**Hand-over note: weld-on half of an O-ring face seal joint, 1/2 in tube**

I visited a builder of gas and vacuum panels. They change valves and instruments often, and a failed one must lift out sideways without the pipes being spread. They have the threaded bodies, nuts and O-rings, and need the gland: the sleeve that is butt welded to the tube and clamped against the body by the nut.

**Volume and price:** 20,000 a year, at €8 each or less ex works.

**It must fit:**
- Tube: ASTM A269, dual-certified 316/316L, 12.7 x 1.83 mm, bore 9.04. The wall may run 10% thin and the outside up to 12.83.
- Orbital weld head: clamps on 20 mm of straight 12.7 mm diameter, measured from the weld.
- Nut: 7/8-20 UNEF, minor diameter 20.85 mm; back hole 15.5 mm with a 0.2 mm edge break. It goes on from the weld end.
- Body: carries an AS568-111 FKM O-ring in a groove. The ring's track, 10.8 to 16.0 mm in diameter, needs a surface to seal on.

**Duty:**
- Nitrogen, argon, helium, dry air and cooling water. No toxic process gas.
- 330 bar, where the relief valves lift, from -10 to 180 °C, to ASME B31.3. The gland must not be weaker than the tube.
- Lines are pumped to 1e-5 mbar before filling. Helium leak no more than 1e-8 std cm³/s per joint.
- Water at 10 l/min without passing 3 m/s.
- Wetted surfaces Ra 0.8 µm or finer. The line must purge and drain fully.

**Room:** no more than 46 mm from the joint face to the weld, because the panels are tight.

---

**What 330 bar does to the joint**

The pressure acts out to the O-ring's outer track, 16.0 mm across. That gives 33 MPa x 201 mm² = 6.6 kN trying to push the gland off the body. The nut has to hold this from behind, and the wrench adds its own preload. The gland's other end is a pressure tube and must be at least as strong as the pipe it is welded to. Between the two, the bore has to pass water and gas without a pocket.

**A flat face, so that nothing enters the body**

A short spigot into the body would line the halves up, but a 2 mm spigot means pulling each pipe back by 2 mm at every valve change. The sealing end is therefore a plain flat face, and the nut does the lining up. The flat runs from 9.4 to 19.6 mm in diameter. It overlaps the ring's track by 0.7 mm a side inside and 1.8 mm outside.

**One piece, not a collar on a tube**

A collar welded to a length of tube would save bar. A fillet weld with a 1.3 mm throat round 12.7 mm has an area of 52 mm², so 6.6 kN puts 128 MPa in it. That is close to the 133 MPa allowed at 204 °C, before any weld factor. The heat would also pull the face out of flat, and it would need machining afterwards. A solid flange carries the same load in shear over π x 15.2 x 5 = 239 mm², at 28 MPa. The gland is one piece.

**A flange that passes the thread and fills the nut**

The flange is 20.0 mm across, which leaves 0.43 mm a side inside the nut's thread. An 18 mm flange with the same edge break would bear on the nut over only 45 mm², at 148 MPa. At 20.0 mm the contact runs from 15.9 to 19.6 mm in diameter, which is 103 mm² and 64 MPa.

The thickness is 5.0 mm. The nut pushes about 1.3 mm outside the shank. Treated as a cantilever from there, a 2 mm flange would see about 266 MPa in bending, above the steel's annealed yield of 205 MPa. At 5 mm the figure is about 43 MPa, and the rest is room for wrench preload.

**A shank to steer the nut**

If the 12.7 mm tube diameter ran right up to the flange, the nut's 15.5 mm hole would float by 1.4 mm a side. A 15.2 mm shank cuts this to 0.15 mm. It ends 16.7 mm from the face, and its 0.3 mm end chamfer leads the nut on from the stub. It also gives the lathe a plain diameter to grip while the sealing face is finished.

The root between shank and flange has a 0.3 mm radius, to ease the notch. With the nut centred, the radius ends 0.05 mm short of where the nut's edge break meets its flat shoulder. The drop to the stub has a 0.8 mm root radius, which eases bending load from the pipe into the shank.

**A stub that the weld head can hold**

The stub is 24.4 mm long. After the root radius and the end break, 23.5 mm of it is straight, against the 20 mm that the weld head needs. The whole gland is 41.1 mm long. A 30 mm stub would be easier to clamp, but would bring the length to 46.7 mm and break the 46 mm limit.

The weld end is only deburred, 0.1 mm outside and 0.15 mm inside. That leaves a square land of 1.55 mm on the 1.8 mm wall for a butt weld.

**A bore that matches the pipe**

A smaller bore would thicken the wall. At 8 mm, though, 50 mm² passes only 9.0 l/min at 3 m/s, and there would be a 0.5 mm ledge at the weld to trap liquid. The bore is 9.1 mm, straight through. It passes 65 mm² x 3 m/s = 11.7 l/min and, at nominal sizes, meets the tube's bore with a step of 0.03 mm a side.

**Steel that does not become the weak link**

Stainless steel 316L suits the media, and its low carbon protects the weld zone from sensitising. Plain 316L is allowed only about 115 MPa, however. With the stub at its thinnest, 1.75 mm wall and 12.75 mm outside, ASME B31.3 then gives 2 x 115 x 1.75 / (12.75 - 0.8 x 1.75) = 35.5 MPa. The thinnest tube holds 2 x 137.9 x 1.646 / (12.83 - 0.8 x 1.646) = 39.4 MPa, so the gland would be the weaker part.

Bar dual-certified as 316/316L to ASTM A479 is allowed 137.9 MPa, and the stub rises to 42.5 MPa. The tube now governs, and the gland as welded is rated at 385 bar up to 149 °C and 370 bar at 204 °C.

**Turned from bar, and not electropolished**

At 20,000 a year, cold heading would save metal: 22 mm bar weighs about 125 g over the gland's length, and the finished part weighs 32 g. But heading can leave laps under the seal, and every face would still need turning. So the gland is turned from bar, and the swarf is accepted.

The outside is turned from the weld end, so the diameters only rise toward the flange. The bore is drilled 8.9 mm and reamed in the same chucking. At 4.5 diameters deep, that is ordinary work. After parting off, a collet grips the shank and the sealing face is finished. Its tool marks run round the axis, so none cuts straight across the O-ring's track. The drawing asks for Ra 0.4 µm on the face and 0.5 µm in the bore.

The €8 aim settles the finish. Electropolishing would add an operation to every piece for a smoothness that these media do not need. The glands are degreased, passivated, rinsed and capped. They are not tumbled, which would dent the face.

**What the installer adds**

Nothing is bought in for the gland itself. The nut, body, O-ring and tube are the customer's.

1. Cut the tube square, deburr and clean it.
2. Slide the nut over the stub, thread toward the flange.
3. Clamp gland and tube in line, purge with argon and weld, with the face protected.
4. When all is cool, seat the O-ring in the body.
5. Run the nut up finger tight, then tighten with a wrench until the flange lands on the body.
6. Leak test.

**Check against the brief**

- Sideways removal: met; the face is flat and nothing enters the body.
- Tube: it matches at nominal sizes, with 12.7 mm outside and a 0.03 mm step a side in the bore. The largest, thinnest tube has a 9.54 mm bore, which makes the step about 0.2 mm, so that weld is to be tested.
- Weld head: met; 23.5 mm straight against 20.
- Nut: it passes, with 0.43 mm a side in the thread and 0.15 mm on the shank. It seats flat on the flange only within 0.05 mm of centre but can sit 0.15 mm off, so flat seating is missed. Before release the flange's root radius must drop to 0.2 mm, or the customer must agree to a 0.3 mm edge break on the nut; seating is then to be tested.
- O-ring track: met; flat from 9.4 to 19.6 mm.
- 330 bar at up to 180 °C: met by calculation for the gland and tube under pressure alone; 370 bar at 204 °C. The flange with wrench preload added is still to be worked out from the nut's tightening torque.
- Not weaker than the tube: met; 42.5 against 39.4 MPa, and 41.0 against 38.0 MPa at 204 °C.
- Cold end, -10 °C: met; the FKM ring sets the limit, at -23 °C.
- 1e-5 mbar and helium leak: to be tested. Helium also soaks through FKM, at the order of 1e-7 std cm³/s at 1 bar by handbook permeability, which is over the limit. The customer must say whether the limit is for a short test; if it is for steady service, the seal must change.
- Water flow: met; 11.7 l/min at 3 m/s.
- Purging and draining: the bore is straight, with no blind pocket; the largest step at the weld can hold water in a level pipe, so the customer must set a slope down from gland to tube, or a tighter tube bore, and draining past it is to be tested.
- Roughness: specified finer than Ra 0.8 µm; to be tested on first pieces.
- Length: met; 41.1 mm against 46.
- €8: not costed, and a quote for 20,000 a year is needed; turning in one piece from a stock bar size and leaving out electropolishing serve it.

**Weak spots**

- The nut must be on before welding; it cannot be added later.
- A scratched sealing face means cutting the gland off and welding on a new one.
- The rating depends on the tube. The same size certified only as 316L holds 329 bar up to 149 °C and less at 180 °C, so it misses the target.
- A nut more than 0.05 mm off centre touches the flange's root radius before the flat back. A 0.2 mm radius, not in the model yet, would just clear it, but would sharpen the notch, whose stress must be worked out first.

design.py (build123d, millimetres) builds the pieces and their assembly, and ends with product, the parts list, where each made piece names the folder of its shop programs. Its other words: bodies: what moves as one, the first standing still; order: each copy with the way it comes from, and how far; stands: false if it is held, hung or bolted down; part_of: the larger machine; yearly: how many are made in a year; spec: the ratings, loads, sizes and flows of such a product.

FILE: design.py
from build123d import *


LENGTH = 41.1
FLANGE_D = 20.0       # passes the 7/8 in thread of the 1/2 in O-ring face seal nut
FLANGE_T = 5.0
SHANK_D = 15.2        # centres in that nut's 15.5 back hole
STUB_D = 12.7         # weld end for seamless ASTM A269 tube, 1/2 x 0.072 in, dual-certified TP316/316L
STUB_L = 24.4
BORE_D = 9.1          # meets that tube's 9.04 bore; straight through
FLANGE_ROOT_R = 0.3   # clears an edge break of 0.2 on that hole
STUB_ROOT_R = 0.8
FLANGE_EDGE = 0.2     # edge breaks, all at 45 degrees
SHANK_EDGE = 0.3
STUB_EDGE = 0.1       # only deburred, for a square butt weld
BORE_EDGE = 0.15      # both mouths

# ASME B31.3, as welded: the tube's least wall of 1.646 allows 394 bar up to 149 C and 380 bar at 204 C
RATED_BAR, RATED_C = 385, 149
HOT_BAR, HOT_C = 370, 204

STEP = LENGTH - STUB_L
AXIS_HEIGHT = FLANGE_D / 2


def corner(sketch, d, z):
    """The corner of a half section at diameter d, z from the sealing face."""
    return sketch.vertices().sort_by_distance((d / 2, z))[0]


def make_gland():
    # The sealing face at z = 0 is flat, for the body's AS568-111 O-ring
    with BuildPart() as gland:
        with BuildSketch(Plane.XZ) as wall:
            # Flange, shank and weld stub round the bore
            with Locations((BORE_D / 2, 0)):
                for d, length in ((FLANGE_D, FLANGE_T), (SHANK_D, STEP), (STUB_D, LENGTH)):
                    Rectangle((d - BORE_D) / 2, length, align=Align.MIN)
            # Roots of the nut's shoulder and of the stub
            fillet(corner(wall, SHANK_D, FLANGE_T), FLANGE_ROOT_R)
            fillet(corner(wall, STUB_D, STEP), STUB_ROOT_R)
            # Edge breaks
            chamfer([corner(wall, FLANGE_D, z) for z in (0, FLANGE_T)], FLANGE_EDGE)
            chamfer(corner(wall, SHANK_D, STEP), SHANK_EDGE)
            chamfer(corner(wall, STUB_D, LENGTH), STUB_EDGE)
            chamfer([corner(wall, BORE_D, z) for z in (0, LENGTH)], BORE_EDGE)
        revolve(axis=Axis.Z)
    return gland.part


if __name__ == "__main__":
    assembly = Compound(children=[
        Location((0, 0, AXIS_HEIGHT), (0, 90, 0)) * make_gland(),  # Gland-1
    ])

product = {
    "name": "O-ring face seal butt weld gland, 1/2 in",
    "yearly": 20000,
    # Dual-certified 316/316L bar to ASTM A479: 316L's low carbon for the weld, 316's allowable stress.
    # Passivated, not electropolished: O-ring fittings serve utility gas, vacuum and water, not process gas.
    "pieces": {"Gland": {"folder": "gland", "material": "stainless steel 316L", "finish": "stainless steel 316L"}},
    "bodies": {"gland": ["Gland-1"]},
    "order": [{"put": ["Gland-1"]}],
    "stands": False,  # in use the weld holds one end and the nut the other
    "part_of": "gas or vacuum line",
    "spec": {
        "size": [LENGTH, FLANGE_D, FLANGE_D],
        "grams": 32,
        "mates": [
            ["Gland-1", f"weld end {STUB_D}", [LENGTH, 0, AXIS_HEIGHT], [1, 0, 0]],
            ["Gland-1", "flat seat for O-ring AS568-111", [0, 0, AXIS_HEIGHT], [-1, 0, 0]],
        ],
        "vacuum": ["Gland-1"],
        "mbar": 1e-7,
        "bake_c": 150,
        "wetted": ["Gland-1"],
        "meets": ["N2", "Ar", "He", "dry air", "water"],
        "bar": RATED_BAR,
        "derating": [{"c": RATED_C, "bar": RATED_BAR}, {"c": HOT_C, "bar": HOT_BAR}],
        "range_c": [-23, HOT_C],  # set by the mating body's FKM O-ring
        "loads": [{"in": "Gland-1", "bar": RATED_BAR}],
        "flows": [{"of": "nitrogen", "bar": RATED_BAR, "bore": 9,
                   "in": [1, 0, AXIS_HEIGHT], "out": [LENGTH - 1, 0, AXIS_HEIGHT]}],
    },
}
